**Hand-over after the visit to the regional education authority**

The authority runs robotics clubs in its secondary schools. It will go to tender for a tabletop humanoid robot kit that walks on two legs, which pupils build, program and enter in contests. We should plan for 1,000 kits a year. It is a middle-priced product: bids are scored on price, but a kit that is out of use after a term loses the follow-on order.

What they need:

- 17 driven joints. The robot plays stored routines on a level table: walking, standing on one foot, waving, dancing. It must squat on both feet with the knees bent 90°.
- Between 330 and 420 mm tall when standing: visible from the back row, yet fits their lockers.
- At most 2 kg, so that a pupil can catch it with one hand.
- Either hand carries 0.1 kg, also while the robot stands on one foot.
- The tender form fixes a 7.4 V on-board supply, 22 W on average in walking, and 0.55 hours of walking on a charge.
- It charges from the schools' 12 V adapters (5.5 x 2.1 mm plug), takes routines over their mini-USB leads, and starts and halts from a phone by Bluetooth.
- At least six hobby servos (three-pin plug, 2.54 mm pitch) can be plugged in for pupils' own additions.
- One switch on the robot cuts power to every joint.
- Pupils build it with hand tools, without soldering. A school must be able to replace any joint drive from a single type of spare.
- Dry classrooms. It will fall over on the table often, and pupils handle it all day, so no sharp edges.

Layout, materials, processes and suppliers are open.

## Design

## Sharing out seventeen joints

Two legs, two arms and a head must share 17 joints. I give five to each leg (hip roll, hip pitch, knee, ankle pitch, ankle roll), three to each arm and one to the head. Six a leg and two an arm also make 17 and would add hip yaw. But the arms would lose their elbows, and waving and dancing are half the use. The price is that the robot turns by shuffling its feet.

On a level table, stored poses can keep the weight over a sole, so I add no balance sensors. A push can therefore topple it.

## The one-foot stance sets the torque

I budget 1.9 kg: 0.4 kg for each leg below the hip and 1.1 kg above. The hip roll axes are 67 mm apart. On one foot, the carrying hip holds the upper body at 33.5 mm and the free leg at 67 mm: (1.1 x 0.0335 + 0.4 x 0.067) x 9.81 = 0.62 N m. With 0.1 kg on the free side's hand and that arm straight out, the lever is 267 mm. That adds 0.26 N m, making 0.89 before the outstretched arm's own weight, which adds a little more.

The other joints need less:

- **Knee:** in a two-footed squat at 90° it lies about 46 mm off the weight line, so each carries about 1.9 x 9.81 / 2 x 0.046 = 0.43 N m.
- **Shoulder:** the load at 146 mm reach asks 0.14 N m, plus the light arm.

I choose one bought 7.4 V servo for all 17 joints: 1.67 N m at stall, about 0.8 N m lasting, 400° a second. It has metal gears, two ball bearings on its output and a potentiometer. Smaller servos would suit the arms and head, but the schools want one spare. The leaning hip is the joint that uses this servo up.

## Holding each joint at both ends

A bracket on the horn alone leaves every side load to the servo's own shaft. I take a servo with a free-running idler disc opposite the horn and straddle the two with a U-shaped fork. Over 53 mm between the disc faces, a 0.89 N m side moment becomes a pair of 17 N forces. Fourteen joints work this way. The head and the two shoulder pitch joints carry less and hang on the horn.

Only the horn drives. At stall its four screws, on a 14 mm circle, take 1.67 / (4 x 0.007) = 60 N each.

At the hips and ankles, roll and pitch axes are stacked, with two forks bolted web to web, which puts them 46 mm apart. Making them cross would need a special double bracket. Stacking uses two simple forks and costs height, which I have.

From floor to hip that gives 1 mm of pad, 14.8 to the ankle roll axis, two stacks of 46, a 59.5 mm shin and a 64.5 mm thigh: 232 mm. The torso and head bring it to 376 mm.

## Feet wide enough to lean over

With the legs parallel, the weight lies 33.5 mm inboard of each ankle. The flat sole can reach only 25 mm inboard, because the complete feet already pass 11 mm apart. So the robot must lean. With its centre of mass about 0.2 m above the ankle, 15° moves the weight some 52 mm, to about 19 mm outboard of the axis. I therefore run the flat sole 51 mm outboard, which leaves about 32 mm to the edge. The load on an arm straight out shifts the weight another 12 mm (0.1 x 234 / 2.0), and the arm itself a few more.

The stacked brackets set the foot servo 20 mm behind the torso's middle. The sole answers with 84 mm of toe against 59 mm of heel.

## Sheet metal, by two routes

Moulded plastic links would be light, but each of a dozen shapes would need its own mould, paid for by 1,000 kits. Aluminium 5052-H32 sheet bends to a radius of one thickness and can be straightened after a fall. All frame pieces are 1.52 mm thick, with one bend radius, tumbled and then coated white.

Three small shapes make up 18 brackets a kit, or 18,000 a year: the U bracket, the roll bracket and the servo holder. These earn progressive dies. The die also half-shears two pegs out of some webs, which line up each bolted pair. The plates, covers, thighs, hands and feet, at one or two a kit, are laser-cut and, where needed, bent on a brake.

Forks and servo holders are 0.2 mm a side wider than what they straddle. That covers the coat and bend error, and the screws pull the cheeks home.

## Torso as a box round the servos

Two flat plates, 40.5 mm apart, are screwed to both faces of the hip roll servos. Shoulder mounts close the sides and a neck plate ties them at the top. The servo cases thus act as spacers. The controller sits behind and the battery in front, each under a folded cover on four posts.

## Power, leads and the stop

Walking draws about 3 A, or 22 W. All servos at their lasting torque draw 17 x 1.2 = 20 A, and all starting at once 17 x 2.4 = 41 A. A two-cell 2.2 Ah pack rated 20C gives 44 A. It feeds the board through an XT60 pair, 2.5 mm² leads and a 30 A fuse. A full pack raises the common start to 17 x 2.7 = 46 A, and six more such servos to 23 x 2.7 = 62 A, so the controller must start them in turn.

A small slide switch cannot carry that current, so it works a MOSFET. The board has 24 outputs, each with a resettable fuse that holds 3.5 A. That guards against a shorted lead, but not against a jammed servo at 2.4 A. A full pack's 8.4 V makes that 2.7 A, and 2.7 x 8.4 = 23 W can burn a pupil or start a fire, so I specify a servo that cuts its own motor current at stall. Before release its make has to be chosen in this size, and a jam test at 8.4 V has to show that its case stays safe to touch and that the hip's short peaks don't trip it. Such a servo may cost more, and a joint that cuts out goes limp.

Each limb's flat leads run in a 7 mm spiral wrap, which bows out at ankle or shoulder to give slack. Ties on the torso plate keep the pull off the plugs.

## Building and repairing

Boards arrive soldered and clinch nuts pressed in. Pupils centre the servos first, then bolt bracket pairs together while the screws can still be reached. They build each limb and slide its fork over the discs. The 8 mm holes in the cheeks let a screwdriver reach the centre screws, so a joint also comes apart from outside. The torso, limbs and leads follow, with the battery plugged in last, and then the covers go on.

## Check against the brief

- **17 joints, stored routines:** met by layout; the routines are to be tested.
- **Squat at 90°:** met; the knee allows 110° and carries about 0.43 N m of the lasting 0.8.
- **Height 330 to 420 mm:** met, 376 mm.
- **Mass 2 kg:** not shown yet. Servos with their discs weigh 1.00 kg, sheet pieces about 0.56, the battery 0.12 and the rest about 0.2: some 1.9 kg, too near the limit for an estimate. A full kit has to be weighed; if it is over, the two covers, 0.12 kg together, must get lighter.
- **0.1 kg on a hand:** met on two feet, where the shoulder's 0.14 N m and the light arm stay far below 0.8. On one foot it is missed as a lasting hold with the arm straight out: at least 0.89 N m against 0.8. Swaying from foot to foot may briefly ask 1.0, an estimate to be tested. Such poses must be short. For a lasting hold on one foot, the stored routines must let the loaded arm hang: the lever is then 267 - 146 = 121 mm, and the hip carries 0.62 + 0.1 x 9.81 x 0.121 = 0.74 N m. Still to be tested are the servo's lasting 0.8 N m, which is an estimate, and that hand and load clear the free leg. The model doesn't yet have these routines: the arm's way down, and the lean that keeps the carrying sole flat meanwhile, have to be worked out.
- **7.4 V:** met. **22 W:** to be tested.
- **0.55 hours:** 16.3 Wh x 0.75 / 22 W = 0.55 h, using three quarters of the charge; to be tested.
- **Adapter, USB, phone:** met by the board's circuit, to be tested; it has a 1 A charger, a USB socket and a plug-in Bluetooth module. The USB and charging sockets sit at the board's lower edge, behind their openings in the cover. A full charge takes over two hours.
- **Six spare outputs:** met, seven.
- **One switch:** met, but there are no brakes, so the robot sags when it is switched off.
- **Hand tools, one spare:** met; every spare has the 450 mm lead that the knees and ankles need. The other joints manage with 320 mm, and there the rest lies folded under the cover.
- **Falls:** to be tested. **Edges:** tumbled and coated; to be checked by hand.
- **A term's use:** not shown; gears, potentiometers and leads have to run a term's hours of routines first, a number to ask of the authority. Dry classrooms need no seals.
- **Price:** not costed.

Weak spots that stay open:

- The roll bracket's plain web is the most stressed sheet, and a hip jammed at stall may twist it for good: 3 x 1670 / (22.5 x 1.52²) = 96 N/mm² before its holes, against a shear yield of about 110. It needs thicker sheet or a doubling plate.
- No joint has an end stop, so a wrong routine can drive a limb into its neighbour. The controller must refuse such combinations of angles.
- The arm's full sideways swing needs the shoulder pitched first; the controller must enforce that order.
- Screw clearance lets a joint that slips move about 0.3° each way at its horn (0.04 mm at a radius of 7 mm), and a further 1° where its servo is screwed into a thigh bracket or hand (0.14 mm at 8 mm). The one-foot poses have to be worked out with that slip included.

design.py (build123d, millimetres) builds the pieces and their assembly, and ends with product, the parts list, where each made piece names the folder of its shop programs. Its other words: bodies: what moves as one, the first standing still; joins: how the copies of a body hold; joints: a tree, each at 0 in the pose drawn; stops: copies that meet at the end of a range; cables: drawn only; order: each copy with the way it comes from, and how far; show: about six seconds of the product at work; yearly: how many are made in a year; spec: the ratings, loads, sizes and flows of such a product; drives: what moves each axis; tools: tool points with their payload; balances: it walks, flies, swims or balances. Part 1 of 2:

FILE: design.py
"""17-axis servo biped: five servos a leg, three an arm, one for the head, in white bent aluminium brackets.

The controller cover faces -y; the chest with the battery, the knee caps and the toes face +y. Left is -x.
"""
from collections import defaultdict
from math import acos, cos, degrees, radians, sin, tan

from build123d import *


# Sheet: 5052-H32, one thickness and one bend radius
SHEET = 1.52  # 0.060 inch stock
BEND_R = 1.52
OUTER_R = SHEET + BEND_R
RELIEF = 1.5  # round relief where two bends meet
CORNER_R = 1.5
SCREW_HOLE = 2.4  # clearance for 2 mm screws
DISC_HOLE = 2.2  # close fit, where a disc drives a bracket: 2.08 when coated
CLINCH_HOLE = 4.2  # M3 self-clinching nut
SLIP = 0.2  # a side, between a bracket and what it straddles: coat and bend tolerance; the screws spring the cheeks home

# Servo: axis along z, horn on +z, tail toward +x
CASE_NOSE, CASE_TAIL, CASE_WIDE, CASE_HIGH = 10, 30, 20, 40.5
STALL, RATED, SPEED = 1.67, 0.8, 400  # N m and degrees a second of 17 kg cm servos of this size; the lasting torque is an estimate
CASE_FACE = CASE_HIGH / 2
CASE_CORNER, CASE_EDGE = 2, 0.8
CASE_SEAMS = (CASE_FACE - 12.5, 11 - CASE_FACE)
SEAM = 0.3
CASE_SCREWS = [(x, y) for x in (-7.6, 27.6) for y in (-7, 7)]
HORN_FACE, IDLER_FACE = CASE_FACE + 7.2, -CASE_FACE - 5.3
DISC_SHIFT = (HORN_FACE + IDLER_FACE) / 2  # middle of the two discs, from the middle of the case
DISC_D, DISC_CIRCLE, HUB_D, HORN_THICK, IDLER_THICK = 20, 14, 9.5, 4, 3.4
BOSS_D, BOSS_HIGH = 11, 1.2
STUB_D, STUB_END = 6, IDLER_FACE - 0.1
SPLINE_D, SPLINE_ROOT, SPLINE_TEETH, SPLINE_END = 5.8, 5.3, 25, CASE_FACE + 4.8  # 25T servo spline; it leaves the horn a floor of 2.4
SHAFT_IN = 8
GROMMET_Z, GROMMET_LONG = -11.5, 4.5
PILOT, PILOT_DEEP = 1.6, 5.5  # for tapping screws
INNER_PAIR = [(12.5, -7.5), (12.5, 7.5)]  # idler face, 15 x 15
TAIL_PAIR = [(27.5, -7.5), (27.5, 7.5)]
HORN_PAIR = [(20.3, -7), (20.3, 7)]  # horn face, 14 across and 7 along
HORN_TAIL = [(27.3, 0)]
IDLER_HOLES, HORN_HOLES = INNER_PAIR + TAIL_PAIR, HORN_PAIR + HORN_TAIL
DISC_HOLES = [(DISC_CIRCLE / 2 * x, DISC_CIRCLE / 2 * y) for x, y in ((1, 0), (0, 1), (-1, 0), (0, -1))]
CASE_HALF = CASE_FACE + SLIP + SHEET  # over a bracket that straddles the case

# U brackets and servo holders
STRIP = 22.5
U_HIGH = 23  # axis above the web's outer face
U_HALF = (HORN_FACE - IDLER_FACE) / 2 + SLIP + SHEET
LIP = 4.6
CENTRE_HOLE = 8
WEB_PITCH = DISC_CIRCLE * cos(radians(45))
WEB_HOLES = [(x * WEB_PITCH / 2, y * WEB_PITCH / 2) for x in (-1, 1) for y in (-1, 1)]
SPARE_HOLE = 13.5
PEG_D, PEG_HIGH, PEG_HOLE, PEG_AT = 2.5, 0.9, 2.9, 8.5  # two half-sheared pegs locate and clock each pair of webs
HOLDER_HIGH, HOLDER_END, HOLDER_WINDOW, HOLDER_CORNER = 36.5, 9.5, 20, 3  # from the servo's axis
DISC_ROOM = DISC_D + 1.2  # cut from a bracket that lies beside a turning disc
LINK = U_HIGH + HOLDER_HIGH  # upper arm and shin

# Thigh
THIGH = 64.5
HIP_LEAN, KNEE_LEAN = 11, 54  # of the two servos, from the line between their axes
CAP_OUT, CAP_FROM, CAP_TO = 15, 15, 41  # knee cap, from the hip servo's axis
THIGH_MARGIN = 3.2

# Hand, along and outward from the elbow axis
HAND_OUT, HAND_FROM, HAND_SIDE_TO = 12.3, 12.5, 49
THUMB_WIDE, THUMB_ROOT, THUMB_TIP, NOTCH_FOOT = 8.8, 43.3, 63, 6
KNUCKLE, FINGER_LONG, TIP_LONG = 70.5, 18, 10
KNUCKLE_ANGLE, TIP_ANGLE = 40, 35
FINGERS, FINGER_GAP, TIP_R = 4, 3.2, 2.5
PALM_WINDOW, PALM_WIDE, PALM_HOLES, PALM_PITCH = (38, 52, 59), 14, 64, 7

# Foot, from the ankle roll axis and the middle of its servo; +x is outboard
ANKLE_Z = 14.8
FOOT_IN, FOOT_OUT, FOOT_HEEL, FOOT_TOE = -28, 54, -59, 84
CLIP_X, CLIP_Y = 20.5, 10.5
FOOT_HOLE_IN, FOOT_HOLE_BACK = 11, 10
FOOT_LIP, FOOT_EAR, FOOT_EAR_LONG = 6.2, 7.5, 24  # the lip is as low as an 8 mm die bends
TAB_FROM, TAB_TO, TAB_RELIEF = -10, 30.5, 3.2
IDLER_TAB, HORN_TAB = ANKLE_Z + 10.2, ANKLE_Z + 5.5  # the horn side is lower
BOSS_HOLE = 13
SOLE_PAD = 1  # black rubber under each sole

# Torso, from the middle between the hip roll axes
HIP_X = 33.5
SHOULDER_X, SHOULDER_Z = 64.5, 75  # horn face
MOUNT_X = SHOULDER_X - HORN_FACE + CASE_FACE + SHEET
DECK_Z, STEP_X, STEP_HIGH = 91.5, 43, 7.5
DECK_LIP, DECK_LIP_LONG = 6.2, 76
MOUNT_TOP = DECK_Z + STEP_HIGH - SHEET
MOUNT_LOW, MOUNT_FLANGE, MOUNT_TAB = 39, 14, 8.5
MOUNT_SCREWS = [(x * 50, z) for x in (-1, 1) for z in (60, 80)]
TOP_SCREWS = [(x * 53.6, y) for x in (-1, 1) for y in (-7.5, 7.5)]
TOP_SLOT_X, TOP_SLOT = 50.4, (2.5, 9)
LEAD_X = SHOULDER_X - HORN_FACE + GROMMET_Z
LEAD_HOLE = (11, 9)  # passes a servo plug
PLATE_Y = CASE_FACE + SHEET
PLATE_EDGE = [(0, -9), (19, -9), (22, 4), (22, 5), (30, 12.5), (30, 23), (37, 23), (37, 12.5), (41, 8.5), (44.5, 8.5), (MOUNT_X, 55), (MOUNT_X, DECK_Z), (0, DECK_Z)]
PLATE_HOLES = [(-10, -3), (10, -3), (0, 20.5)]
M3_HOLE = 3.4

# Covers
COVER_FACE, COVER_HALF, FACET_ANGLE = 40.5, 59.5, 35
COVER_GAP, FLANGE_GAP = 7, 0.6  # side walls to the torso plate; flanges to their neighbours
POST_AF = 3.5
BACK_POST, BACK_LOW, BACK_TOP = 32, 34.5, 97
BACK_SCREWS = [(x * 38, z) for x in (-1, 1) for z in (65.3, 87.8)]
V_HALF, V_TOP, V_TIP, V_WIDE = 31, 74.7, 63, 1.8
PULSE_Z, PULSE_HIGH, PULSE_STEP = 60, 11, 3  # the chest's vent is a pulse line
NECK_NOTCH = (60, 8)
ARM_NOTCH_Z, ARM_NOTCH_WIDE, ARM_NOTCH_DEEP = 70, 13, 16
LEG_ARCH_X, LEG_ARCH_WIDE, LEG_ARCH_DEEP = 39, 16, 19
CHEST_POST, CHEST_LOW, CHEST_TOP = 30, 22.5, 85
CHEST_SCREWS = [(x * 35, z) for x in (-1, 1) for z in (36.5, 79.5)]

# Battery
VOLTS, SERVO_AMPS = 7.4, 1.2  # two cells; one servo at its rated torque, with gears of 65 % (2.4 A at stall)
BATTERY, BATTERY_Z = (88, 34, 19), 58
PAD = (60, 25, 3)  # lifts the pack over the screw heads
END_PAD, END_PAD_Z = (14, 18, 9), 66  # between each end of the pack and the cover's wall
STRAP_WIDE, STRAP_THICK = 20, 1.2
STRAP_SLOT = (STRAP_WIDE + 2, 2.4)
STRAP_PITCH = BATTERY[1] + STRAP_THICK

# Controller board, from its middle
BOARD, BOARD_THICK, BOARD_Z, BOARD_POST = (68, 56), 1.6, 64.5, 8
BOARD_HOLE, BOARD_CORNER = 3.2, 2
BOARD_SCREWS = [(x * 30, y * 23.5) for x in (-1, 1) for y in (-1, 1)]
BOARD_POSTS = [(x, BOARD_Z + y) for x, y in BOARD_SCREWS]
PIN_PITCH, PIN, PIN_HOLE, CHANNELS = 2.54, 0.64, 1.0, 12  # 0.1 inch servo headers, one a side
HEADER_X, HEADER_Y, HEADER_HIGH, PIN_UP, PIN_DOWN = 29, 0, 2.5, 6, 3
PLUG, PLUG_TIGHT = (7.8, 2.5, 14), 0.03  # JR plug; its contacts grip by this much
USB_X, SWITCH_X, JACK_X = -17.5, -1.5, 16
POWER_PADS, POWER_PAD_HOLE = [(-22.2, 23), (-15, 23)], 3.0  # minus, plus
SENSOR_PADS, SENSOR_PAD_HOLE = [(-31.4, -17.7), (-26.8, -17.7)], 1.15  # the pack's thermistor
PORTS = [(USB_X, 2, 12, 9.5), (JACK_X, 6, 11, 11)]  # x, height above the board, wide, high: they pass a mini-B plug's body and a 5.5 x 2.1 plug's
USB_SOCKET, JACK, JACK_DEEP = (7.7, 9.2, 4), (9, 14, 11), 10  # wide, long, high; their mouths are flush with the board's lower edge
SWITCH, SWITCH_Y, SWITCH_PITCH, SWITCH_PIN, SWITCH_HOLE = (12.7, 5, 7), -25.5, 4.7, 0.9, 1.4
SWITCH_PINS = [(SWITCH_X + k * SWITCH_PITCH, SWITCH_Y) for k in (-1, 0, 1)]
KNOB, KNOB_IN, KNOB_TRAVEL = (6, 12, 5), 3, 3  # it stands 7 out of the cover
SWITCH_SLOT = (KNOB[0] + KNOB_TRAVEL + 2, SWITCH[2])  # wide, height above the board; open toward the torso, so that the cover passes the knob
RADIO, RADIO_AT, RADIO_POLES, RADIO_SOCKET_HIGH = (13, 24, 1.2), (12.8, 13.4), 4, 8.5  # on a 0.1 inch socket
RADIO_PINS = [(RADIO_AT[0] + (k - (RADIO_POLES - 1) / 2) * PIN_PITCH, RADIO_AT[1]) for k in range(RADIO_POLES)]

# Leads, wrap and ties
CORE_D, POWER_D, SENSOR_D = 1.3, 3.6, 2.1  # the power leads are 2.5 mm2 in silicone
POWER_BEND = 11.5
WRAP_D = 7
TAPE, TAPE_X, TAPE_Y = (25, 9, 0.3), 4.5, -15.5  # the ankle's bracket comes within 3 of the servo: there the wrap gives way to tape that holds the lead flat
TIE_WIDE, TIE_THICK, TIE_HEAD = 2.5, 0.9, (4, 3.8, 4)
TIE_BUNDLE = (1.5, STRIP / 2 + 4.2)  # the bundle's middle, from the middle of the cheek's outer face
TIE_SLOT = (3.2, 1.5)
ARM_GRIP, LEG_GRIP = (43, 70.5), (40.5, 41)  # ties through the torso plate keep the limbs' pull off the plugs

# XT60 pair, on edge under the pack; its lead crosses the inside of the torso, where no limb reaches
XT_WIDE, XT_THICK, XT_KEY, XT_WALL, XT_DEEP = 15.5, 8.1, 2.5, 1, 8
XT_PITCH, XT_PIN, XT_CUP, XT_CUP_LONG = 7.2, 3.5, 4.3, 4.5
XT_X, XT_Z = -15, 29.5  # where the two halves meet
POWER_WINDOW_X, POWER_WINDOW, POWER_NOTCH = 15.5, (18, 10), (13.5, 16)  # both pass the plug

# SM pair by the left armpit, on the thermistor's lead; tied to the shoulder mount, inside the arm's sweep
SM_SOCKET, SM_PLUG, SM_DEEP, SM_WALL, SM_KEY, SM_BARB = (14, 8, 6), 14, 6, 1, 1, 0.5
SM_Y, SM_TIE_Y = -12, -7.5  # the socket's back, and the tie
SM_X, SM_Z = -MOUNT_X - SM_SOCKET[1] / 2, SHOULDER_Z - MOUNT_LOW + SM_SOCKET[2] / 2

SIDES = {-1: "left", 1: "right"}
SPLAY = 2
ARM_SWING = {-1: 21, 1: 30}
ARM_OUT = {-1: 33.5, 1: 31}
ELBOW_BEND = {-1: 40, 1: 34.5}
SHIN_SWING = {-1: 4.5, 1: -1.5}
THIGH_SWING = {-1: 3}
LEG_DROP = THIGH * cos(radians(THIGH_SWING[-1])) + LINK * cos(radians(SHIN_SWING[-1]))
THIGH_SWING[1] = degrees(acos((LEG_DROP - LINK * cos(radians(SHIN_SWING[1]))) / THIGH))  # both soles on the floor
HIP_Z = SOLE_PAD + ANKLE_Z + (LEG_DROP + 4 * U_HIGH) * cos(radians(SPLAY))


# ---------------------------------------------------------------- sheet metal

def setback(angle):
    """From the outer corner of a bend to where its radius starts."""
    return OUTER_R * tan(radians(angle) / 2)


def toward(angle):
    """The base face, with x turned toward one of its edges."""
    return Plane.XY.rotated((0, 0, angle))


def fold(face, reach, angle, *spans):
    """Bends the sheet on a face at x = reach, over spans (y from, y to); gives the plane of the face beyond the bend."""
    with BuildSketch(Plane(face.from_local_coords((reach, 0, 0)), face.y_dir, face.x_dir)) as section:
        for start, end in spans:
            with Locations((start, 0)):
                Rectangle(end - start, SHEET, align=Align.MIN)
    centre = face.from_local_coords((reach, 0, OUTER_R if angle > 0 else -BEND_R))
    axis = Axis(centre, -face.y_dir if angle > 0 else face.y_dir)
    revolve(section.sketch, axis, abs(angle))
    rise = OUTER_R if angle > 0 else -BEND_R
    return Plane(face.location * Pos(reach, 0, rise) * Rot(0, -angle, 0) * Pos(0, 0, -rise))


def tongue(long, wide, radius=CORNER_R):
    """A flange's outline from x = 0, with its two free corners rounded."""
    with BuildSketch() as outline:
        Rectangle(long, wide, align=(Align.MIN, Align.CENTER))
        fillet(outline.vertices().group_by(Axis.X)[-1], radius)
    return outline.sketch


def outline(points, radius, sharp=()):
    """A polygon with its corners rounded, but for those with the numbers given."""
    with BuildSketch() as shape:
        with BuildLine():
            Polyline(*points, close=True)
        make_face()
        corners = [Vector(p) for k, p in enumerate(points) if k not in sharp]
        fillet([v for v in shape.vertices() if any((Vector(v) - c).length < 0.01 for c in corners)], radius)
    face = shape.face()
    return face if face.normal_at().Z > 0 else -face


def holes(points, d=SCREW_HOLE):
    """Round holes in the sketch at hand."""
    with Locations(*points):
        Circle(d / 2, mode=Mode.SUBTRACT)


def web(half, lipped=True):
    """The web of a U bracket or holder, with a stiffening lip along each edge or without."""
    flat_x, flat_y = half - OUTER_R, STRIP / 2 - OUTER_R * lipped
    with BuildSketch() as flat:
        Rectangle(2 * flat_x, 2 * flat_y)
        if lipped:
            with GridLocations(2 * flat_x - RELIEF, 2 * flat_y, 2, 2):
                Circle(RELIEF / 2, mode=Mode.SUBTRACT)
    extrude(flat.sketch, SHEET)
    for side in (90, -90) * lipped:
        with BuildSketch(fold(toward(side), flat_y, 90, (RELIEF - flat_x, flat_x - RELIEF))) as lip:
            add(tongue(LIP - OUTER_R, 2 * (flat_x - RELIEF), RELIEF / 2))
        extrude(lip.sketch, SHEET)


def bore(points, d, start=0, end=SHEET):
    """Holes along z in the part at hand."""
    with Locations(*[(x, y, (start + end) / 2) for x, y in points]):
        Cylinder(d / 2, abs(end - start), mode=Mode.SUBTRACT)


def pegs(points):
    """Half-sheared out of a web's outer face."""
    with Locations(*[(x, y, -PEG_HIGH / 2) for x, y in points]):
        Cylinder(PEG_D / 2, PEG_HIGH)
    bore(points, PEG_D, SHEET - PEG_HIGH)


def fork(lipped):
    """Web and two cheeks that straddle a servo's horn and idler. Web on z = 0, the axis along x."""
    web(U_HALF, lipped)
    bore([(0, 0)], CENTRE_HOLE)
    bore([(-SPARE_HOLE, 0), (SPARE_HOLE, 0)], SCREW_HOLE)
    axis = U_HIGH - OUTER_R
    for side in (0, 180):
        with BuildSketch(fold(toward(side), U_HALF - OUTER_R, 90, (-STRIP / 2, STRIP / 2))) as cheek:
            Rectangle(axis, STRIP, align=(Align.MIN, Align.CENTER))
            with Locations((axis, 0)):
                Circle(STRIP / 2)
            holes([(axis, 0)], CENTRE_HOLE)
            holes([(axis + x, y) for x, y in DISC_HOLES], DISC_HOLE)
        extrude(cheek.sketch, SHEET)


def make_u_bracket():
    """Its web goes on a horn, or on the pegs of a roll bracket or holder."""
    with BuildPart() as bracket:
        fork(lipped=True)
        bore(WEB_HOLES, DISC_HOLE)
        bore([(-PEG_AT, 0), (PEG_AT, 0)], PEG_HOLE)
    return bracket.part


def make_roll_bracket():
    """Hip and ankle roll: its plain web takes the crossed U bracket one pitch off its middle."""
    with BuildPart() as bracket:
        fork(lipped=False)
        bore(WEB_HOLES + [(x + WEB_PITCH, y) for x, y in WEB_HOLES if x > 0], SCREW_HOLE)
        pegs([(WEB_PITCH, -PEG_AT), (WEB_PITCH, PEG_AT)])
    return bracket.part


def make_servo_holder():
    """Takes a servo's tail in the upper arm and the shin. Web on z = 0, horn side on +x."""
    with BuildPart() as holder:
        web(CASE_HALF)
        bore([(DISC_SHIFT, 0)], CENTRE_HOLE)
        bore([(DISC_SHIFT + x, y) for x, y in WEB_HOLES], SCREW_HOLE)
        pegs([(DISC_SHIFT - PEG_AT, 0), (DISC_SHIFT + PEG_AT, 0)])
        axis = HOLDER_HIGH - OUTER_R
        for side, pattern in ((0, HORN_HOLES), (180, IDLER_HOLES)):
            with BuildSketch(fold(toward(side), CASE_HALF - OUTER_R, 90, (-STRIP / 2, STRIP / 2))):
                add(tongue(axis - HOLDER_END, STRIP, HOLDER_CORNER))
                holes([(axis, 0)], DISC_ROOM)
                holes([(axis - HOLDER_WINDOW, 0)], CENTRE_HOLE)
                holes([(axis - x, y) for x, y in pattern])
            extrude(amount=SHEET)
    return holder.part


# The knee servo, seen from the hip servo: x along its tail, y toward the knee cap
KNEE_IN_THIGH = Rot(0, 0, -HIP_LEAN) * Pos(THIGH, 0) * Rot(0, 0, 180 - KNEE_LEAN)


def on_knee(points):
    return [tuple((KNEE_IN_THIGH * Pos(x, y)).position)[:2] for x, y in points]


def make_thigh_bracket():
    """Joins the hip pitch and knee servos. Knee cap on z = 0, y = 0 level with the hip axis."""
    flat = CAP_OUT - OUTER_R
    edge = CASE_WIDE / 2 + 1
    low, tail = HORN_PAIR[0][0] - THIGH_MARGIN - 1, CASE_TAIL + 1
    corners = [(CAP_FROM, flat), (CAP_FROM, -edge), (tail + 2, -edge), *on_knee([(low, edge), (low, -edge), (tail, -edge)]), (CAP_TO, flat)]
    pattern = TAIL_PAIR + HORN_PAIR
    with BuildPart() as bracket:
        with BuildSketch():
            with Locations((0, (CAP_FROM + CAP_TO) / 2)):
                Rectangle(2 * (CASE_HALF - OUTER_R), CAP_TO - CAP_FROM)
        extrude(amount=SHEET)
        for side, way in ((0, 1), (180, -1)):
            with BuildSketch(fold(toward(side), CASE_HALF - OUTER_R, 90, sorted((way * CAP_FROM, way * CAP_TO)))):
                add(outline([(flat - out, way * along) for along, out in corners], CORNER_R, sharp=(0, len(corners) - 1)))
                holes([(flat - out, way * along) for along, out in pattern + on_knee(pattern)])
            extrude(amount=SHEET)
    return bracket.part


def make_hand():
    """A channel over the elbow servo, with a thumb on each side and four fingers. Back on z = 0, x = 0 level with the axis."""
    half = CASE_HALF - OUTER_R
    flat = HAND_OUT - OUTER_R
    inner = flat + CASE_WIDE / 2
    knuckle = KNUCKLE - setback(KNUCKLE_ANGLE)
    finger = FINGER_LONG - setback(KNUCKLE_ANGLE) - setback(TIP_ANGLE)
    pitch = (2 * half + FINGER_GAP) / FINGERS
    thumb = THUMB_TIP - THUMB_WIDE / 2
    start, shoulder, point = PALM_WINDOW
    with BuildPart() as hand:
        with BuildSketch():
            with Locations((HAND_FROM, 0)):
                Rectangle(knuckle - HAND_FROM, 2 * half, align=(Align.MIN, Align.CENTER))
            add(outline([(start, -PALM_WIDE / 2), (shoulder, -PALM_WIDE / 2), (point, 0), (shoulder, PALM_WIDE / 2), (start, PALM_WIDE / 2)], 1), mode=Mode.SUBTRACT)
            holes([(PALM_HOLES, k * PALM_PITCH) for k in (-1, 0, 1)], M3_HOLE)
        extrude(amount=SHEET)
        for side, way in ((90, -1), (-90, 1)):
            edge = [(0, HAND_FROM), (inner, HAND_FROM), (inner, thumb), (inner - THUMB_WIDE, thumb), (inner - THUMB_WIDE, THUMB_ROOT), (flat - NOTCH_FOOT, HAND_SIDE_TO), (0, HAND_SIDE_TO)]
            with BuildSketch(fold(toward(side), half, 90, sorted((way * HAND_FROM, way * HAND_SIDE_TO)))):
                add(outline([(x, way * y) for x, y in edge], 0.8, sharp=(0, 2, 3, 6)))
                with Locations((inner - THUMB_WIDE / 2, way * thumb)):
                    Circle(THUMB_WIDE / 2)
                holes([(flat - out, way * along) for along, out in HORN_HOLES + TAIL_PAIR])
            extrude(amount=SHEET)
        fingers = fold(Plane.XY, knuckle, KNUCKLE_ANGLE, (-half, half))
        with BuildSketch(fingers):
            Rectangle(finger, 2 * half, align=(Align.MIN, Align.CENTER))
            with Locations((finger, 0)), GridLocations(0, pitch, 1, FINGERS - 1):
                SlotOverall(2 * (finger - OUTER_R), FINGER_GAP, mode=Mode.SUBTRACT)
        extrude(amount=SHEET)
        strips = [(k * pitch - half, (k + 1) * pitch - half - FINGER_GAP) for k in range(FINGERS)]
        with BuildSketch(fold(fingers, finger, TIP_ANGLE, *strips)):
            with GridLocations(0, pitch, 1, FINGERS):
                add(tongue(TIP_LONG - setback(TIP_ANGLE), pitch - FINGER_GAP, TIP_R))
        extrude(amount=SHEET)
    return hand.part


SOLE_IN, SOLE_OUT, SOLE_BACK, SOLE_FRONT = FOOT_IN + OUTER_R, FOOT_OUT - OUTER_R, FOOT_HEEL + CLIP_Y, FOOT_TOE - CLIP_Y
SOLE = [(SOLE_IN, SOLE_BACK), (FOOT_IN + CLIP_X, FOOT_HEEL), (FOOT_OUT - CLIP_X, FOOT_HEEL), (SOLE_OUT, SOLE_BACK),
        (SOLE_OUT, SOLE_FRONT), (FOOT_OUT - CLIP_X, FOOT_TOE), (FOOT_IN + CLIP_X, FOOT_TOE), (SOLE_IN, SOLE_FRONT)]
SOLE_CORNER = 3


def make_right_foot():
    """Sole with two lips; two tabs folded up out of its middle hold the ankle roll servo."""
    inner, outer, back, front = SOLE_IN, SOLE_OUT, SOLE_BACK, SOLE_FRONT
    root = CASE_FACE + SLIP + OUTER_R
    axis = ANKLE_Z - OUTER_R
    with BuildPart() as foot:
        with BuildSketch():
            add(outline(SOLE, SOLE_CORNER, sharp=(0, 3, 4, 7)))
            with Locations(((TAB_FROM + TAB_TO) / 2, 0)):
                Rectangle(TAB_TO - TAB_FROM, 2 * root, mode=Mode.SUBTRACT)
                with GridLocations(TAB_TO - TAB_FROM + TAB_RELIEF, 0, 2, 1):
                    RectangleRounded(TAB_RELIEF, 2 * (root + 1), 0.8, mode=Mode.SUBTRACT)
            holes([(x, y) for x in (FOOT_IN + FOOT_HOLE_IN, FOOT_OUT - FOOT_HOLE_IN) for y in (FOOT_HEEL + FOOT_HOLE_BACK, FOOT_TOE - FOOT_HOLE_BACK)], 3)
        extrude(amount=SHEET)
        for side, reach, way in ((0, outer, 1), (180, -inner, -1)):
            low, ear = FOOT_LIP - OUTER_R, FOOT_EAR - OUTER_R
            edge = [(0, back), (ear, back), (ear, back + FOOT_EAR_LONG), (low, back + FOOT_EAR_LONG + 2), (low, front - FOOT_EAR_LONG - 2), (ear, front - FOOT_EAR_LONG), (ear, front), (0, front)]
            with BuildSketch(fold(toward(side), reach, 90, sorted((way * back, way * front)))):
                add(outline([(x, way * y) for x, y in edge], CORNER_R, sharp=(0, 7)))
            extrude(amount=SHEET)
        with BuildSketch(fold(toward(90), -root, 90, (-TAB_TO, -HOLDER_END))):
            with Locations((0, -(HOLDER_END + TAB_TO) / 2)):
                add(tongue(IDLER_TAB - OUTER_R, TAB_TO - HOLDER_END, 2))
            holes([(axis, 0)], DISC_ROOM)
            holes([(axis + up, -along) for along, up in IDLER_HOLES])
        extrude(amount=SHEET)
        with BuildSketch(fold(toward(-90), -root, 90, (TAB_FROM, TAB_TO))):
            with Locations((0, (TAB_FROM + TAB_TO) / 2)):
                add(tongue(HORN_TAB - OUTER_R, TAB_TO - TAB_FROM, 2))
            with Locations((axis + BOSS_HOLE / 2, 0)):
                SlotCenterToCenter(BOSS_HOLE, BOSS_HOLE, mode=Mode.SUBTRACT)
            holes([(axis + up, along) for along, up in HORN_PAIR[:1] + HORN_TAIL])
        extrude(amount=SHEET)
    return foot.part


def make_left_foot():
    with BuildPart() as foot:
        add(mirror(make_right_foot(), Plane.YZ, mode=Mode.PRIVATE))
    return foot.part


def make_sole_pad():
    """Rubber sheet under the flat of either foot."""
    with BuildPart() as pad:
        extrude(outline(SOLE, SOLE_CORNER), SOLE_PAD)
    return pad.part


def plate_blank(servo_holes, cover_screws):
    """What both plates on the hip servos share: outline, and the holes for servos, mounts and cover posts."""
    edge = PLATE_EDGE[1:-1]
    with BuildSketch() as blank:
        add(outline(edge + [(-x, y) for x, y in reversed(edge)], 1))
        holes([(side * HIP_X + across, up) for side in SIDES for up, across in servo_holes])
        holes(cover_screws)
        holes(PLATE_HOLES, 2.5)
        holes(MOUNT_SCREWS, M3_HOLE)
    return blank.sketch


def tie_slots(wide, *spots):
    """Two slots at each spot of the sketch at hand, for a tie round something so wide."""
    with Locations(*spots), GridLocations(0, wide + TIE_THICK, 1, 2):
        RectangleRounded(*TIE_SLOT, 0.3, mode=Mode.SUBTRACT)


def make_torso_plate():
    """Carries the board; the power lead comes to it through the notch."""
    with BuildPart() as plate:
        with BuildSketch():
            add(plate_blank(IDLER_HOLES + HORN_HOLES, BACK_SCREWS))
            holes(BOARD_POSTS, M3_HOLE)
            for (x, z), turn in ((ARM_GRIP, 0), (LEG_GRIP, 90)):
                tie_slots(WRAP_D, *[Pos(side * x, z) * Rot(0, 0, turn) for side in SIDES])
            with Locations((sum(x for x, _ in POWER_PADS) / 2, DECK_Z)):
                RectangleRounded(POWER_NOTCH[0], 2 * POWER_NOTCH[1], 3, mode=Mode.SUBTRACT)
        extrude(amount=SHEET)
    return plate.part


def make_chest_plate():
    """Carries the battery and its plug; its x runs to the left"""
    with BuildPart() as plate:
        with BuildSketch():
            add(plate_blank(HORN_HOLES, CHEST_SCREWS))
            with Locations((0, BATTERY_Z)), GridLocations(0, STRAP_PITCH, 1, 2):
                SlotOverall(STRAP_SLOT[0] + STRAP_SLOT[1], STRAP_SLOT[1], mode=Mode.SUBTRACT)
            tie_slots(XT_THICK, (-XT_X - XT_DEEP, XT_Z))
            with Locations((-POWER_WINDOW_X, XT_Z)):
                RectangleRounded(*POWER_WINDOW, 2, mode=Mode.SUBTRACT)
        extrude(amount=SHEET)
    return plate.part


def make_shoulder_mount():
    """Side wall of the torso, on the shoulder servo's horn face. Outer face on z = 0, x down from the axis."""
    half, top = CASE_FACE - OUTER_R, SHOULDER_Z - MOUNT_TOP + OUTER_R
    screws = [SHOULDER_Z - z for x, z in MOUNT_SCREWS if x > 0]
    start, end = SHOULDER_Z - DECK_Z + 2, max(screws) + 5.5
    with BuildPart() as mount:
        with BuildSketch():
            edge = [(top, STRIP / 2), (top + 2, STRIP / 2), (start, half), (end, half), (MOUNT_LOW, STRIP / 2)]
            add(outline(edge + [(x, -y) for x, y in reversed(edge)], CORNER_R, sharp=(0, 2, 3, 6, 7, 9)))
            holes([(0, 0)], BOSS_HOLE)
            holes(HORN_HOLES)
            with Locations((MOUNT_LOW - SM_SOCKET[2] - TIE_THICK / 2, SM_TIE_Y)):
                RectangleRounded(*TIE_SLOT, 0.3, rotation=90, mode=Mode.SUBTRACT)
        extrude(amount=SHEET)
        for side, way in ((90, -1), (-90, 1)):
            with BuildSketch(fold(toward(side), half, 90, sorted((way * start, way * end)))):
                with Locations((0, way * (start + end) / 2)):
                    add(tongue(MOUNT_FLANGE - OUTER_R, end - start))
                holes([(MOUNT_X - MOUNT_SCREWS[-1][0] - OUTER_R, way * x) for x in screws], CLINCH_HOLE)
            extrude(amount=SHEET)
        with BuildSketch(fold(toward(180), -top, 90, (-STRIP / 2, STRIP / 2))):
            add(tongue(MOUNT_TAB - OUTER_R, STRIP))
            holes([(MOUNT_X - x - OUTER_R, y) for x, y in TOP_SCREWS if x > 0])
        extrude(amount=SHEET)
    return mount.part


def make_neck_plate():
    """Carries the head's horn between two lips, and steps up over each shoulder mount."""
    flat, span = STEP_X - BEND_R, (-STRIP / 2, STRIP / 2)
    riser, start = STEP_HIGH - OUTER_R - BEND_R, STEP_X + OUTER_R
    with BuildPart() as plate:
        with BuildSketch():
            Rectangle(2 * flat, STRIP)
            holes([(0, 0)], CENTRE_HOLE)
            holes(WEB_HOLES, DISC_HOLE)
            with GridLocations(2 * LEAD_X, 0, 2, 1):
                RectangleRounded(*LEAD_HOLE, 3, mode=Mode.SUBTRACT)
        extrude(amount=SHEET)
        for side in (90, -90):
            with BuildSketch(fold(toward(side), STRIP / 2, -90, (-DECK_LIP_LONG / 2, DECK_LIP_LONG / 2))):
                add(tongue(DECK_LIP - OUTER_R, DECK_LIP_LONG))
            extrude(amount=SHEET)
        for side in (0, 180):
            step = fold(toward(side), flat, 90, span)
            with BuildSketch(step):
                Rectangle(riser, STRIP, align=(Align.MIN, Align.CENTER))
            extrude(amount=SHEET)
            with BuildSketch(fold(step, riser, -90, span)):
                add(tongue(MOUNT_X - start, STRIP))
                holes([(x - start, y) for x, y in TOP_SCREWS if x > 0])
                with Locations((TOP_SLOT_X - start, 0)):
                    RectangleRounded(*TOP_SLOT, 0.8, mode=Mode.SUBTRACT)
            extrude(amount=SHEET)
    return plate.part


def cover(low, top, post, screws, vent, wall_cuts=(), top_cuts=(), bottom_cuts=()):
    """A shell with two facets, two side walls and two flanges. Face on z = 0, y up; the cuts are measured from the torso plate."""
    deep = post + SHEET
    flat = COVER_FACE - setback(FACET_ANGLE)
    slope = tan(radians(FACET_ANGLE))
    facet = (COVER_HALF - COVER_FACE) / cos(radians(FACET_ANGLE)) - setback(FACET_ANGLE) - setback(90 - FACET_ANGLE)
    wall = deep - (COVER_HALF - COVER_FACE) * slope - setback(90 - FACET_ANGLE)
    root, wing = flat - RELIEF, COVER_HALF - SHEET - FLANGE_GAP
    wing_start = (wing - root) * slope - OUTER_R + SHEET
    with BuildPart() as shell:
        with BuildSketch():
            with Locations((0, (low + top) / 2)):
                Rectangle(2 * flat, top - low - 2 * OUTER_R)
                with GridLocations(2 * flat - RELIEF, top - low - 2 * OUTER_R, 2, 2):
                    Circle(RELIEF / 2, mode=Mode.SUBTRACT)
            holes(screws)
            with BuildLine():
                Polyline(*vent)
            trace(line_width=V_WIDE, mode=Mode.SUBTRACT)
            holes(vent[1:-1], V_WIDE)
        extrude(amount=SHEET)
        for side, way in ((0, 1), (180, -1)):
            span = sorted((way * low, way * top))
            slant = fold(toward(side), flat, FACET_ANGLE, span)
            with BuildSketch(slant):
                with Locations((0, span[0])):
                    Rectangle(facet, top - low, align=Align.MIN)
            extrude(amount=SHEET)
            with BuildSketch(fold(slant, facet, 90 - FACET_ANGLE, span)):
                with Locations((0, way * (low + top) / 2)):
                    add(tongue(wall - COVER_GAP, top - low, 2))
                for at, cut in wall_cuts:
                    with Locations((wall, way * at)):
                        add(cut, mode=Mode.SUBTRACT)
            extrude(amount=SHEET)
        for side, reach, way, cuts in ((90, top - OUTER_R, 1, top_cuts), (-90, -low - OUTER_R, -1, bottom_cuts)):
            end = deep - OUTER_R - FLANGE_GAP
            edge = [(0, root), (wing_start + 1, wing), (end, wing)]
            with BuildSketch(fold(toward(side), reach, 90, (-root, root))):
                add(outline(edge + [(x, -y) for x, y in reversed(edge)], 2, sharp=(0, 5)))
                for at, cut in cuts:
                    with Locations((deep - OUTER_R, way * at)):
                        add(cut, mode=Mode.SUBTRACT)
            extrude(amount=SHEET)
    return shell.part


def make_controller_cover():
    """Over the board: cables enter at the neck, the sides and two arches below, beside USB, switch and charging socket."""
    board_top = BOARD_POST + BOARD_THICK
    ports = [(x, Pos(-board_top - up, 0) * RectangleRounded(high, wide, 1)) for x, up, wide, high in PORTS]
    ports.append((SWITCH_X, RectangleRounded(2 * (board_top + SWITCH_SLOT[1]), SWITCH_SLOT[0], 1)))
    arches = [(side * LEG_ARCH_X, SlotOverall(2 * LEG_ARCH_DEEP, LEG_ARCH_WIDE)) for side in SIDES]
    neck = [(0, RectangleRounded(2 * NECK_NOTCH[1], NECK_NOTCH[0], 2))]
    arm = [(ARM_NOTCH_Z, SlotOverall(2 * ARM_NOTCH_DEEP, ARM_NOTCH_WIDE))]
    return cover(BACK_LOW, BACK_TOP, BACK_POST, BACK_SCREWS, [(-V_HALF, V_TOP), (0, V_TIP), (V_HALF, V_TOP)], arm, neck, ports + arches)


def make_chest_cover():
    """Over the battery"""
    pulse = [(-V_HALF, 0), (-3 * PULSE_STEP, 0), (-PULSE_STEP, -PULSE_HIGH), (PULSE_STEP, PULSE_HIGH), (3 * PULSE_STEP, 0), (V_HALF, 0)]
    return cover(CHEST_LOW, CHEST_TOP, CHEST_POST, CHEST_SCREWS, [(x, PULSE_Z + z) for x, z in pulse])


def header_pins(side):
    """Places of one header's pins on the board: channel by channel from the top, ground outermost."""
    return [(side * (HEADER_X - (pin - 1) * PIN_PITCH), HEADER_Y + ((CHANNELS - 1) / 2 - channel) * PIN_PITCH) for channel in range(CHANNELS) for pin in range(3)]


def make_controller_board():
    """24-channel servo controller, bare"""
    with BuildPart() as board:
        with BuildSketch():
            RectangleRounded(*BOARD, BOARD_CORNER)
            holes(BOARD_SCREWS, BOARD_HOLE)
            holes(header_pins(-1) + header_pins(1) + RADIO_PINS, PIN_HOLE)
            holes(SWITCH_PINS, SWITCH_HOLE)
            holes(POWER_PADS, POWER_PAD_HOLE)
            holes(SENSOR_PADS, SENSOR_PAD_HOLE)
        extrude(amount=BOARD_THICK)
    return board.part


# ---------------------------------------------------------------- bought parts

def barrel(d, start, end):
    """A cylinder on the z axis of the part at hand."""
    with Locations((0, 0, (start + end) / 2)):
        Cylinder(d / 2, abs(end - start))


def cross_recess(at, wide, deep):
    with Locations(at):
        for angle in (0, 90):
            Box(wide, wide / 4, 2 * deep, rotation=(0, 0, angle), mode=Mode.SUBTRACT)


def spline():
    """Section of the 25T spline."""
    with BuildSketch() as section:
        Polygon(*[(Rot(0, 0, 180 * k / SPLINE_TEETH) * Pos((SPLINE_ROOT if k % 2 else SPLINE_D) / 2, 0)).position for k in range(2 * SPLINE_TEETH)], align=None)
    return section.sketch


def make_servo_case():
    middle = (CASE_TAIL - CASE_NOSE) / 2
    long = CASE_TAIL + CASE_NOSE
    with BuildPart() as case:
        with BuildSketch():
            with Locations((middle, 0)):
                RectangleRounded(long, CASE_WIDE, CASE_CORNER)
        extrude(amount=CASE_FACE, both=True)
        chamfer(case.edges().group_by(Axis.Z)[0] + case.edges().group_by(Axis.Z)[-1], CASE_EDGE)
        for z in CASE_SEAMS:
            with BuildSketch(Plane.XY.offset(z)):
                with Locations((middle, 0)):
                    Rectangle(long + 1, CASE_WIDE + 1)
                    RectangleRounded(long - 2 * SEAM, CASE_WIDE - 2 * SEAM, CASE_CORNER - SEAM, mode=Mode.SUBTRACT)
            extrude(amount=SEAM / 2, both=True, mode=Mode.SUBTRACT)
        # the four case screws, sunk in the corners
        with BuildSketch(Plane.XY.offset(CASE_FACE)):
            with Locations(*[(x + (1 if x > 0 else -1), y + (1 if y > 0 else -1)) for x, y in CASE_SCREWS]):
                RectangleRounded(6.4, 6.4, 2)
        extrude(amount=-2, mode=Mode.SUBTRACT)
        with Locations(*[(x, y, CASE_FACE - 1.4) for x, y in CASE_SCREWS]):
            Cylinder(1.6, 1.2)
        barrel(BOSS_D, -CASE_FACE - BOSS_HIGH, CASE_FACE + BOSS_HIGH)
        barrel(STUB_D, STUB_END, 0)
        chamfer(case.edges().group_by(Axis.Z)[0], 0.3)
        with BuildSketch(Plane.YZ.offset(-CASE_NOSE)):
            with Locations((0, GROMMET_Z)):
                Rectangle(6.5, 3.8)
        extrude(amount=-GROMMET_LONG, taper=8)
        bore([(0, 0)], SPLINE_D + 0.1, CASE_FACE - SHAFT_IN, CASE_FACE + BOSS_HIGH)
        bore([(0, 0)], 2.1, STUB_END, STUB_END + 7)
        bore(HORN_HOLES, PILOT, CASE_FACE - PILOT_DEEP, CASE_FACE)
        bore(IDLER_HOLES, PILOT, -CASE_FACE, PILOT_DEEP - CASE_FACE)
    return case.part


def make_servo_output():
    with BuildPart() as output:
        barrel(SPLINE_D, CASE_FACE - SHAFT_IN + 0.05, CASE_FACE + BOSS_HIGH + 0.1)
        extrude(Pos(0, 0, SPLINE_END) * spline(), CASE_FACE + BOSS_HIGH + 0.1 - SPLINE_END)
        bore([(0, 0)], 3, SPLINE_END - 7, SPLINE_END)
    return output.part


def make_drive_horn():
    with BuildPart() as horn:
        barrel(DISC_D, HORN_FACE - HORN_THICK, HORN_FACE)
        chamfer(horn.edges().filter_by(GeomType.CIRCLE), 0.4)
        barrel(HUB_D, CASE_FACE + BOSS_HIGH + 0.4, HORN_FACE)
        extrude(Pos(0, 0, SPLINE_END) * spline(), -HORN_THICK, mode=Mode.SUBTRACT)
        bore([(0, 0)], 3.2, SPLINE_END, HORN_FACE)
        bore(DISC_HOLES, PILOT, HORN_FACE - HORN_THICK, HORN_FACE)
    return horn.part


def make_idler_disc():
    with BuildPart() as idler:
        barrel(DISC_D, IDLER_FACE, IDLER_FACE + IDLER_THICK)
        chamfer(idler.edges().filter_by(GeomType.CIRCLE), 0.4)
        barrel(HUB_D, IDLER_FACE, -CASE_FACE - BOSS_HIGH - 0.1)
        bore([(0, 0)], STUB_D + 0.1, IDLER_FACE, -CASE_FACE)
        bore(DISC_HOLES, PILOT, IDLER_FACE, IDLER_FACE + IDLER_THICK)
    return idler.part


def make_screw(d, long, head_d, head_high, point=False, washer=0):
    """Pan head with a cross recess; a tapping screw has a point."""
    with BuildPart() as screw:
        barrel(head_d, 0, head_high)
        fillet(screw.edges().group_by(Axis.Z)[-1], head_high * 0.55)
        if washer:
            barrel(washer, 0, 0.6)
        taper = 0.8 * d if point else 0.12 * d
        barrel(d, taper - long, 0)
        with Locations((0, 0, taper / 2 - long)):
            Cone((0.1 if point else 0.38) * d, d / 2, taper)
        cross_recess((0, 0, head_high), 0.55 * head_d, 0.55 * head_high)
    return screw.part


def make_spacer(across, d, long):
    """A hexagon with a thread through it: nut or post."""
    with BuildPart() as spacer:
        with BuildSketch():
            RegularPolygon(across / 2, 6, major_radius=False, rotation=30)
            Circle(d / 2, mode=Mode.SUBTRACT)
        extrude(amount=long)
    return spacer.part


def make_clinch_nut():
    with BuildPart() as nut:
        barrel(6.3, 0, 1.5)
        barrel(CLINCH_HOLE, -0.9, 0)
        bore([(0, 0)], 3, -0.9, 1.5)
    return nut.part


def make_block(size, radius):
    """Battery and pads."""
    with BuildPart() as block:
        Box(*size, align=(Align.CENTER, Align.CENTER, Align.MIN))
        fillet(block.edges().filter_by(Axis.X if radius < size[2] / 2 else Axis.Z), radius)
    return block.part


def make_battery_strap():
    """Round the battery and through the chest plate, whose outer face is z = 0."""
    high = SHEET + PAD[2] + BATTERY[2]
    with BuildPart() as strap:
        with BuildSketch(Plane.YZ):
            with Locations((0, high / 2 - SHEET)):
                RectangleRounded(BATTERY[1] + 2 * STRAP_THICK, high + 2 * STRAP_THICK, STRAP_THICK + 0.5)
                RectangleRounded(BATTERY[1], high, 0.5, mode=Mode.SUBTRACT)
        extrude(amount=STRAP_WIDE / 2, both=True)
    return strap.part


def pins(across, rows, start, end, size=PIN, pitch=PIN_PITCH, mode=Mode.ADD):
    """Square pins along z in the part at hand, or the holes for them."""
    with Locations((0, 0, (start + end) / 2)), GridLocations(pitch, pitch, across, rows):
        Box(size, size, end - start, mode=mode)


def make_servo_header():
    """3 x 12 pins; z = 0 is the board's top."""
    with BuildPart() as header:
        Box(3 * PIN_PITCH, CHANNELS * PIN_PITCH, HEADER_HIGH, align=(Align.CENTER, Align.CENTER, Align.MIN))
        pins(3, CHANNELS, -PIN_DOWN, HEADER_HIGH + PIN_UP)
    return header.part


def make_radio_socket():
    """z = 0 is the board's top."""
    with BuildPart() as socket:
        Box(RADIO_POLES * PIN_PITCH, PIN_PITCH, RADIO_SOCKET_HIGH, align=(Align.CENTER, Align.CENTER, Align.MIN))
        pins(RADIO_POLES, 1, -PIN_DOWN, 0)
        pins(RADIO_POLES, 1, RADIO_SOCKET_HIGH - PIN_UP - 0.5, RADIO_SOCKET_HIGH, PIN - PLUG_TIGHT, mode=Mode.SUBTRACT)
    return socket.part


def make_radio_module():
    """Takes start, stop and the choice of poses from a phone; z = 0 is the socket's top."""
    wide, long, thick = RADIO
    with BuildPart() as module:
        Box(RADIO_POLES * PIN_PITCH, PIN_PITCH, HEADER_HIGH, align=(Align.CENTER, Align.CENTER, Align.MIN))
        pins(RADIO_POLES, 1, -PIN_UP, 0)
        with Locations((0, PIN_PITCH - long / 2, HEADER_HIGH + thick / 2)):
            Box(wide, long, thick)
            with Locations((0, 0, thick)):
                Box(wide - 2, long / 2, thick)
    return module.part


def make_usb_socket():
    """Mini-B; z = 0 is the board's top, and the mouth is toward -y."""
    wide, long, high = USB_SOCKET
    with BuildPart() as socket:
        Box(wide, long, high, align=(Align.CENTER, Align.MIN, Align.MIN))
        with Locations((0, 0, high / 2)):
            Box(wide - 0.8, 2 * (long - 2), high - 0.8, mode=Mode.SUBTRACT)
        with Locations((0, 1, high / 2)):
            Box(4, long - 1, 0.7, align=(Align.CENTER, Align.MIN, Align.CENTER))
    return socket.part


def make_charging_socket():
    """For a 5.5 x 2.1 plug; z = 0 is the board's top, and the mouth is toward -y."""
    wide, long, high = JACK
    axis = PORTS[1][1]
    with BuildPart() as socket:
        Box(wide, long, high, align=(Align.CENTER, Align.MIN, Align.MIN))
        with Locations((0, 0, axis)):
            Cylinder(3.1, 2 * JACK_DEEP, rotation=(90, 0, 0), mode=Mode.SUBTRACT)
        with Locations((0, JACK_DEEP / 2 + 0.5, axis)):
            Cylinder(1, JACK_DEEP, rotation=(90, 0, 0))
    return socket.part


def make_switch_body():
    """z = 0 is the board's top; the knob comes out toward -y."""
    with BuildPart() as body:
        Box(*SWITCH, align=(Align.CENTER, Align.CENTER, Align.MIN))
        pins(len(SWITCH_PINS), 1, -PIN_DOWN, 0, SWITCH_PIN, SWITCH_PITCH)
        with Locations((0, -SWITCH[1] / 2, SWITCH[2] / 2)):
            Box(KNOB[0] + KNOB_TRAVEL, 2 * KNOB_IN + 0.1, KNOB[2] + 0.1, mode=Mode.SUBTRACT)
    return body.part


def make_switch_knob():
    """Switched on; the detent and contacts are inside the body."""
    with BuildPart() as knob:
        with Locations((-KNOB_TRAVEL / 2, KNOB_IN - SWITCH[1] / 2, SWITCH[2] / 2)):
            Box(*KNOB, align=(Align.CENTER, Align.MAX, Align.CENTER))
        chamfer(knob.edges().group_by(Axis.Y)[0], 0.5)
    return knob.part


def make_servo_plug():
    """Three-pole JR plug; each core is crimped to its contact. Plus is in the middle, so a plug turned round does no harm."""
    with BuildPart() as plug:
        Box(*PLUG, align=(Align.CENTER, Align.CENTER, Align.MIN))
        chamfer(plug.edges().filter_by(Axis.Z).group_by(Axis.Y)[-1], 0.5)
        with BuildSketch():
            with GridLocations(PIN_PITCH, 0, 3, 1):
                Rectangle(PIN - PLUG_TIGHT, PIN - PLUG_TIGHT)
        extrude(amount=PIN_UP, mode=Mode.SUBTRACT)
        bore([(k * PIN_PITCH, 0) for k in (-1, 0, 1)], CORE_D + 0.3, PIN_UP, PLUG[2])
    return plug.part


def make_lead_tape():
    """Stuck on z = 0, over three cores that lie along x."""
    long, wide, thick = TAPE
    inside = (3 * CORE_D + 0.2, CORE_D + 0.1)
    with BuildPart() as tape:
        with BuildSketch(Plane.YZ):
            Rectangle(wide, thick, align=(Align.CENTER, Align.MIN))
            Rectangle(inside[0] + 2 * thick, inside[1] + thick, align=(Align.CENTER, Align.MIN))
            Rectangle(*inside, align=(Align.CENTER, Align.MIN), mode=Mode.SUBTRACT)
        extrude(amount=long / 2, both=True)
    return tape.part


def tie(inside, head_at):
    """A cable tie drawn tight round a convex outline, its head on +x."""
    with BuildPart() as band:
        with BuildSketch():
            with Locations(head_at):
                RectangleRounded(TIE_HEAD[0], TIE_HEAD[1], 1, align=(Align.MIN, Align.CENTER))
        extrude(amount=TIE_HEAD[2] / 2, both=True)
        with BuildSketch():
            Polygon(*inside, align=None)
            offset(amount=TIE_THICK)
            Polygon(*inside, align=None, mode=Mode.SUBTRACT)
        extrude(amount=TIE_WIDE / 2, both=True)
    return band.part


def make_leg_tie():
    """Round a cheek, whose outer face is x = 0, and the bundle at its edge."""
    x, y = TIE_BUNDLE
    r = WRAP_D / 2
    near = r * tan(radians(22.5))
    return tie([(-SHEET, -STRIP / 2), (0, -STRIP / 2), (x + r, y - near), (x + r, y + near), (x + near, y + r), (x - near, y + r), (x - r, y + near), (x - r, y - near), (-SHEET, STRIP / 2)], (x + r, y))


def make_plate_tie(wide, high, corner):
    """Round a sheet, whose outer face is x = 0, and what lies on it."""
    half = wide / 2
    top = [(high - corner, -half), (high, corner - half), (high, half - corner), (high - corner, half)] if corner else [(high, -half), (high, half)]
    return tie([(-SHEET, -half), *top, (-SHEET, half)], (high, 0))


def keyed(wide, thick, key, start, end, mode=Mode.ADD):
    """A connector's body along z in the part at hand: two corners on +x are cut, so that it mates one way only."""
    with BuildSketch(Plane.XY.offset(start)) as section:
        Rectangle(wide, thick)
        chamfer(section.vertices().group_by(Axis.X)[-1], key)
    extrude(section.sketch, end - start, mode=mode)


def contacts(d, start, end, mode=Mode.ADD):
    """Both poles of an XT60 half."""
    with Locations((0, 0, (start + end) / 2)), GridLocations(XT_PITCH, 0, 2, 1):
        Cylinder(d / 2, end - start, mode=mode)


def make_battery_socket():
    """XT60, female, on the battery's lead; z = 0 is its shoulder."""
    with BuildPart() as socket:
        keyed(XT_WIDE, XT_THICK, XT_KEY, -XT_DEEP, 0)
        keyed(XT_WIDE - 2 * XT_WALL - 0.2, XT_THICK - 2 * XT_WALL - 0.2, XT_KEY - XT_WALL / 2, 0, XT_DEEP - 0.2)
        contacts(XT_CUP, -XT_DEEP - XT_CUP_LONG, -XT_DEEP)
        contacts(XT_PIN - PLUG_TIGHT, 0, XT_DEEP, Mode.SUBTRACT)
    return socket.part

def make_battery_plug():
    """XT60, male, on the board's lead; z = 0 is its mouth."""
    with BuildPart() as plug:
        keyed(XT_WIDE, XT_THICK, XT_KEY, 0, 2 * XT_DEEP)
        keyed(XT_WIDE - 2 * XT_WALL, XT_THICK - 2 * XT_WALL, XT_KEY - XT_WALL / 2, 0, XT_DEEP, Mode.SUBTRACT)
        contacts(XT_PIN, 1, XT_DEEP)
        contacts(XT_CUP, 2 * XT_DEEP, 2 * XT_DEEP + XT_CUP_LONG)
    return plug.part


def make_thermistor_socket():
    """SM, two poles, on the board's lead; its mouth is toward +z, and the latch's barb on -x."""
    long, wide, high = SM_SOCKET
    with BuildPart() as socket:
        Box(high, wide, long, align=(Align.CENTER, Align.CENTER, Align.MIN))
        keyed(high - 2 * SM_WALL, wide - 2 * SM_WALL, SM_KEY, long - SM_DEEP, long, Mode.SUBTRACT)
        with BuildSketch(Plane.XZ):
            Polygon((-high / 2, long - 1), (-high / 2 - SM_BARB, long - 3), (-high / 2, long - 3), align=None)
        extrude(amount=1.5, both=True)
    return socket.part


def make_thermistor_plug():
    """On the battery's lead; its thumb latch hooks behind the socket's barb."""
    long, wide, high = SM_SOCKET
    back, latch = long - SM_DEEP + SM_PLUG, -high / 2 - SM_BARB - 0.1
    with BuildPart() as plug:
        keyed(high - 2 * SM_WALL + PLUG_TIGHT, wide - 2 * SM_WALL + PLUG_TIGHT, SM_KEY, long - SM_DEEP, back)
        with BuildSketch(Plane.XZ):
            Polygon((0, long + 4), (0, long + 6), (latch, long + 6), (latch, back + 1), (latch - 1, back + 1), (latch - 1, long - 5.5), (latch, long - 5.5),
                    (latch + SM_BARB, long - 4), (latch + SM_BARB, long - 3.1), (latch, long - 3.1), (latch, long + 4), align=None)
        extrude(amount=1.5, both=True)
    return plug.part


# ---------------------------------------------------------------- where the copies stand

places = defaultdict(list)
bodies = {name: [] for name in ("torso", "head")}
frames = {"torso": Pos(0, 0, HIP_Z)}
joints, drives, joins = [], [], []
FLIP = Rot(180, 0, 0)


def frame(origin, x, z):
    return Plane(origin, x, z).location


def point(place, local=(0, 0, 0)):
    return [round(v, 3) for v in (place * Pos(*local)).position]


def heading(place, local=(0, 0, 1)):
    return [round(v, 5) for v in (place * Pos(*local)).position - place.position]


def put(piece, body, place):
    places[piece].append(place)
    name = f"{piece}-{len(places[piece])}"
    bodies.setdefault(body, []).append(name)
    return name


def step(names, place, travel, way=(0, 0, 1)):
    return {"put": names, "from": heading(place, way), "travel": travel}


def screws(piece, body, face, points, travel=12):
    """Screws whose heads lie on a face, and the step that drives them."""
    return step([put(piece, body, face * Pos(x, y)) for x, y in points], face, travel)


def case_screws(body, servo, idler_side, horn_side, gap=SLIP):
    over = CASE_FACE + gap + SHEET
    steps = [screws("Tapping screw", body, servo * Pos(0, 0, -over) * FLIP, [(x, -y) for x, y in idler_side]),
             screws("Tapping screw", body, servo * Pos(0, 0, over), horn_side)]
    return [s for s in steps if s["put"]]


def bolted(body, seam, points=WEB_HOLES, screw="Bracket screw, thread lock"):
    """Screws and nuts through two sheets that meet on z = 0 of a place; the heads lie on +z."""
    return [screws(screw, body, seam * Pos(0, 0, SHEET), points, 9), screws("Nut", body, seam * Pos(0, 0, -SHEET) * FLIP, [(x, -y) for x, y in points], 4)]


class Axle:
    """One driven joint: a servo whose case is on one body and whose discs are on the other."""

    def __init__(self, name, case_body, disc_body, servo, bracket, straddled=True):
        self.name, self.case_body, self.disc_body, self.servo = name, case_body, disc_body, servo
        self.discs = frame(servo.position, heading(bracket) if straddled else heading(bracket, (1, 1, 0)), heading(servo))
        self.case, self.output = put("Servo case", case_body, servo), put("Servo output", disc_body, self.discs)
        self.horn = put("Drive horn", disc_body, self.discs)
        self.unit = [{"put": [self.case, self.output]}]
        self.horn_steps = [step([self.horn], servo, 8)]
        self.horn_screw = screws("Horn screw, thread lock", disc_body, self.discs * Pos(0, 0, HORN_FACE), [(0, 0)])
        if straddled:  # the fork passes over the bare discs: the idler goes on just before it, and both centre screws just after
            self.idler = step([put("Idler disc", disc_body, self.discs)], servo, 8, (0, 0, -1))
        else:
            self.horn_steps.append(self.horn_screw)
        self.group = {"group": f"{name} servo", "steps": self.unit + self.horn_steps}
        self.ready = [f"@{name} servo"]

    def joint(self, on, moves, axis, low, high, after=None):
        """after: the limbs that must be out of the way for the whole range."""
        joints.append({"name": self.name, "type": "hinge", "on": on, "moves": moves, "at": point(self.servo), "axis": axis, "range": [round(low, 1), round(high, 1)]})
        if after:
            joints[-1]["after"] = after
        drives.append({"joint": self.name, "by": [self.case, self.output], "rated": RATED, "peak": STALL, "speed": SPEED})

    def cheek_screws(self):
        horn, idler = self.discs * Pos(0, 0, DISC_SHIFT + U_HALF), self.discs * Pos(0, 0, DISC_SHIFT - U_HALF) * FLIP
        return [screws("Idler screw", self.case_body, self.servo * Pos(0, 0, STUB_END) * FLIP, [(0, 0)]), self.horn_screw,
                screws("Tapping screw", self.disc_body, horn, DISC_HOLES), screws("Tapping screw", self.disc_body, idler, DISC_HOLES)]

    def forked(self, limb, place, way):
        """The steps that slide a limb's fork over this servo's discs."""
        return [self.idler, step([f"@{limb}"], place, 40, way), *self.cheek_screws()]

    def web_screws(self):
        return [screws("Tapping screw", self.disc_body, self.discs * Pos(0, 0, HORN_FACE + SHEET), DISC_HOLES, 8)]


X, Y, Z = Vector(1, 0, 0), Vector(0, 1, 0), Vector(0, 0, 1)
TORSO = frames["torso"]
axles, ties = {}, {}


def axle(name, *words, **more):
    axles[name] = Axle(name, *words, **more)
    return axles[name]
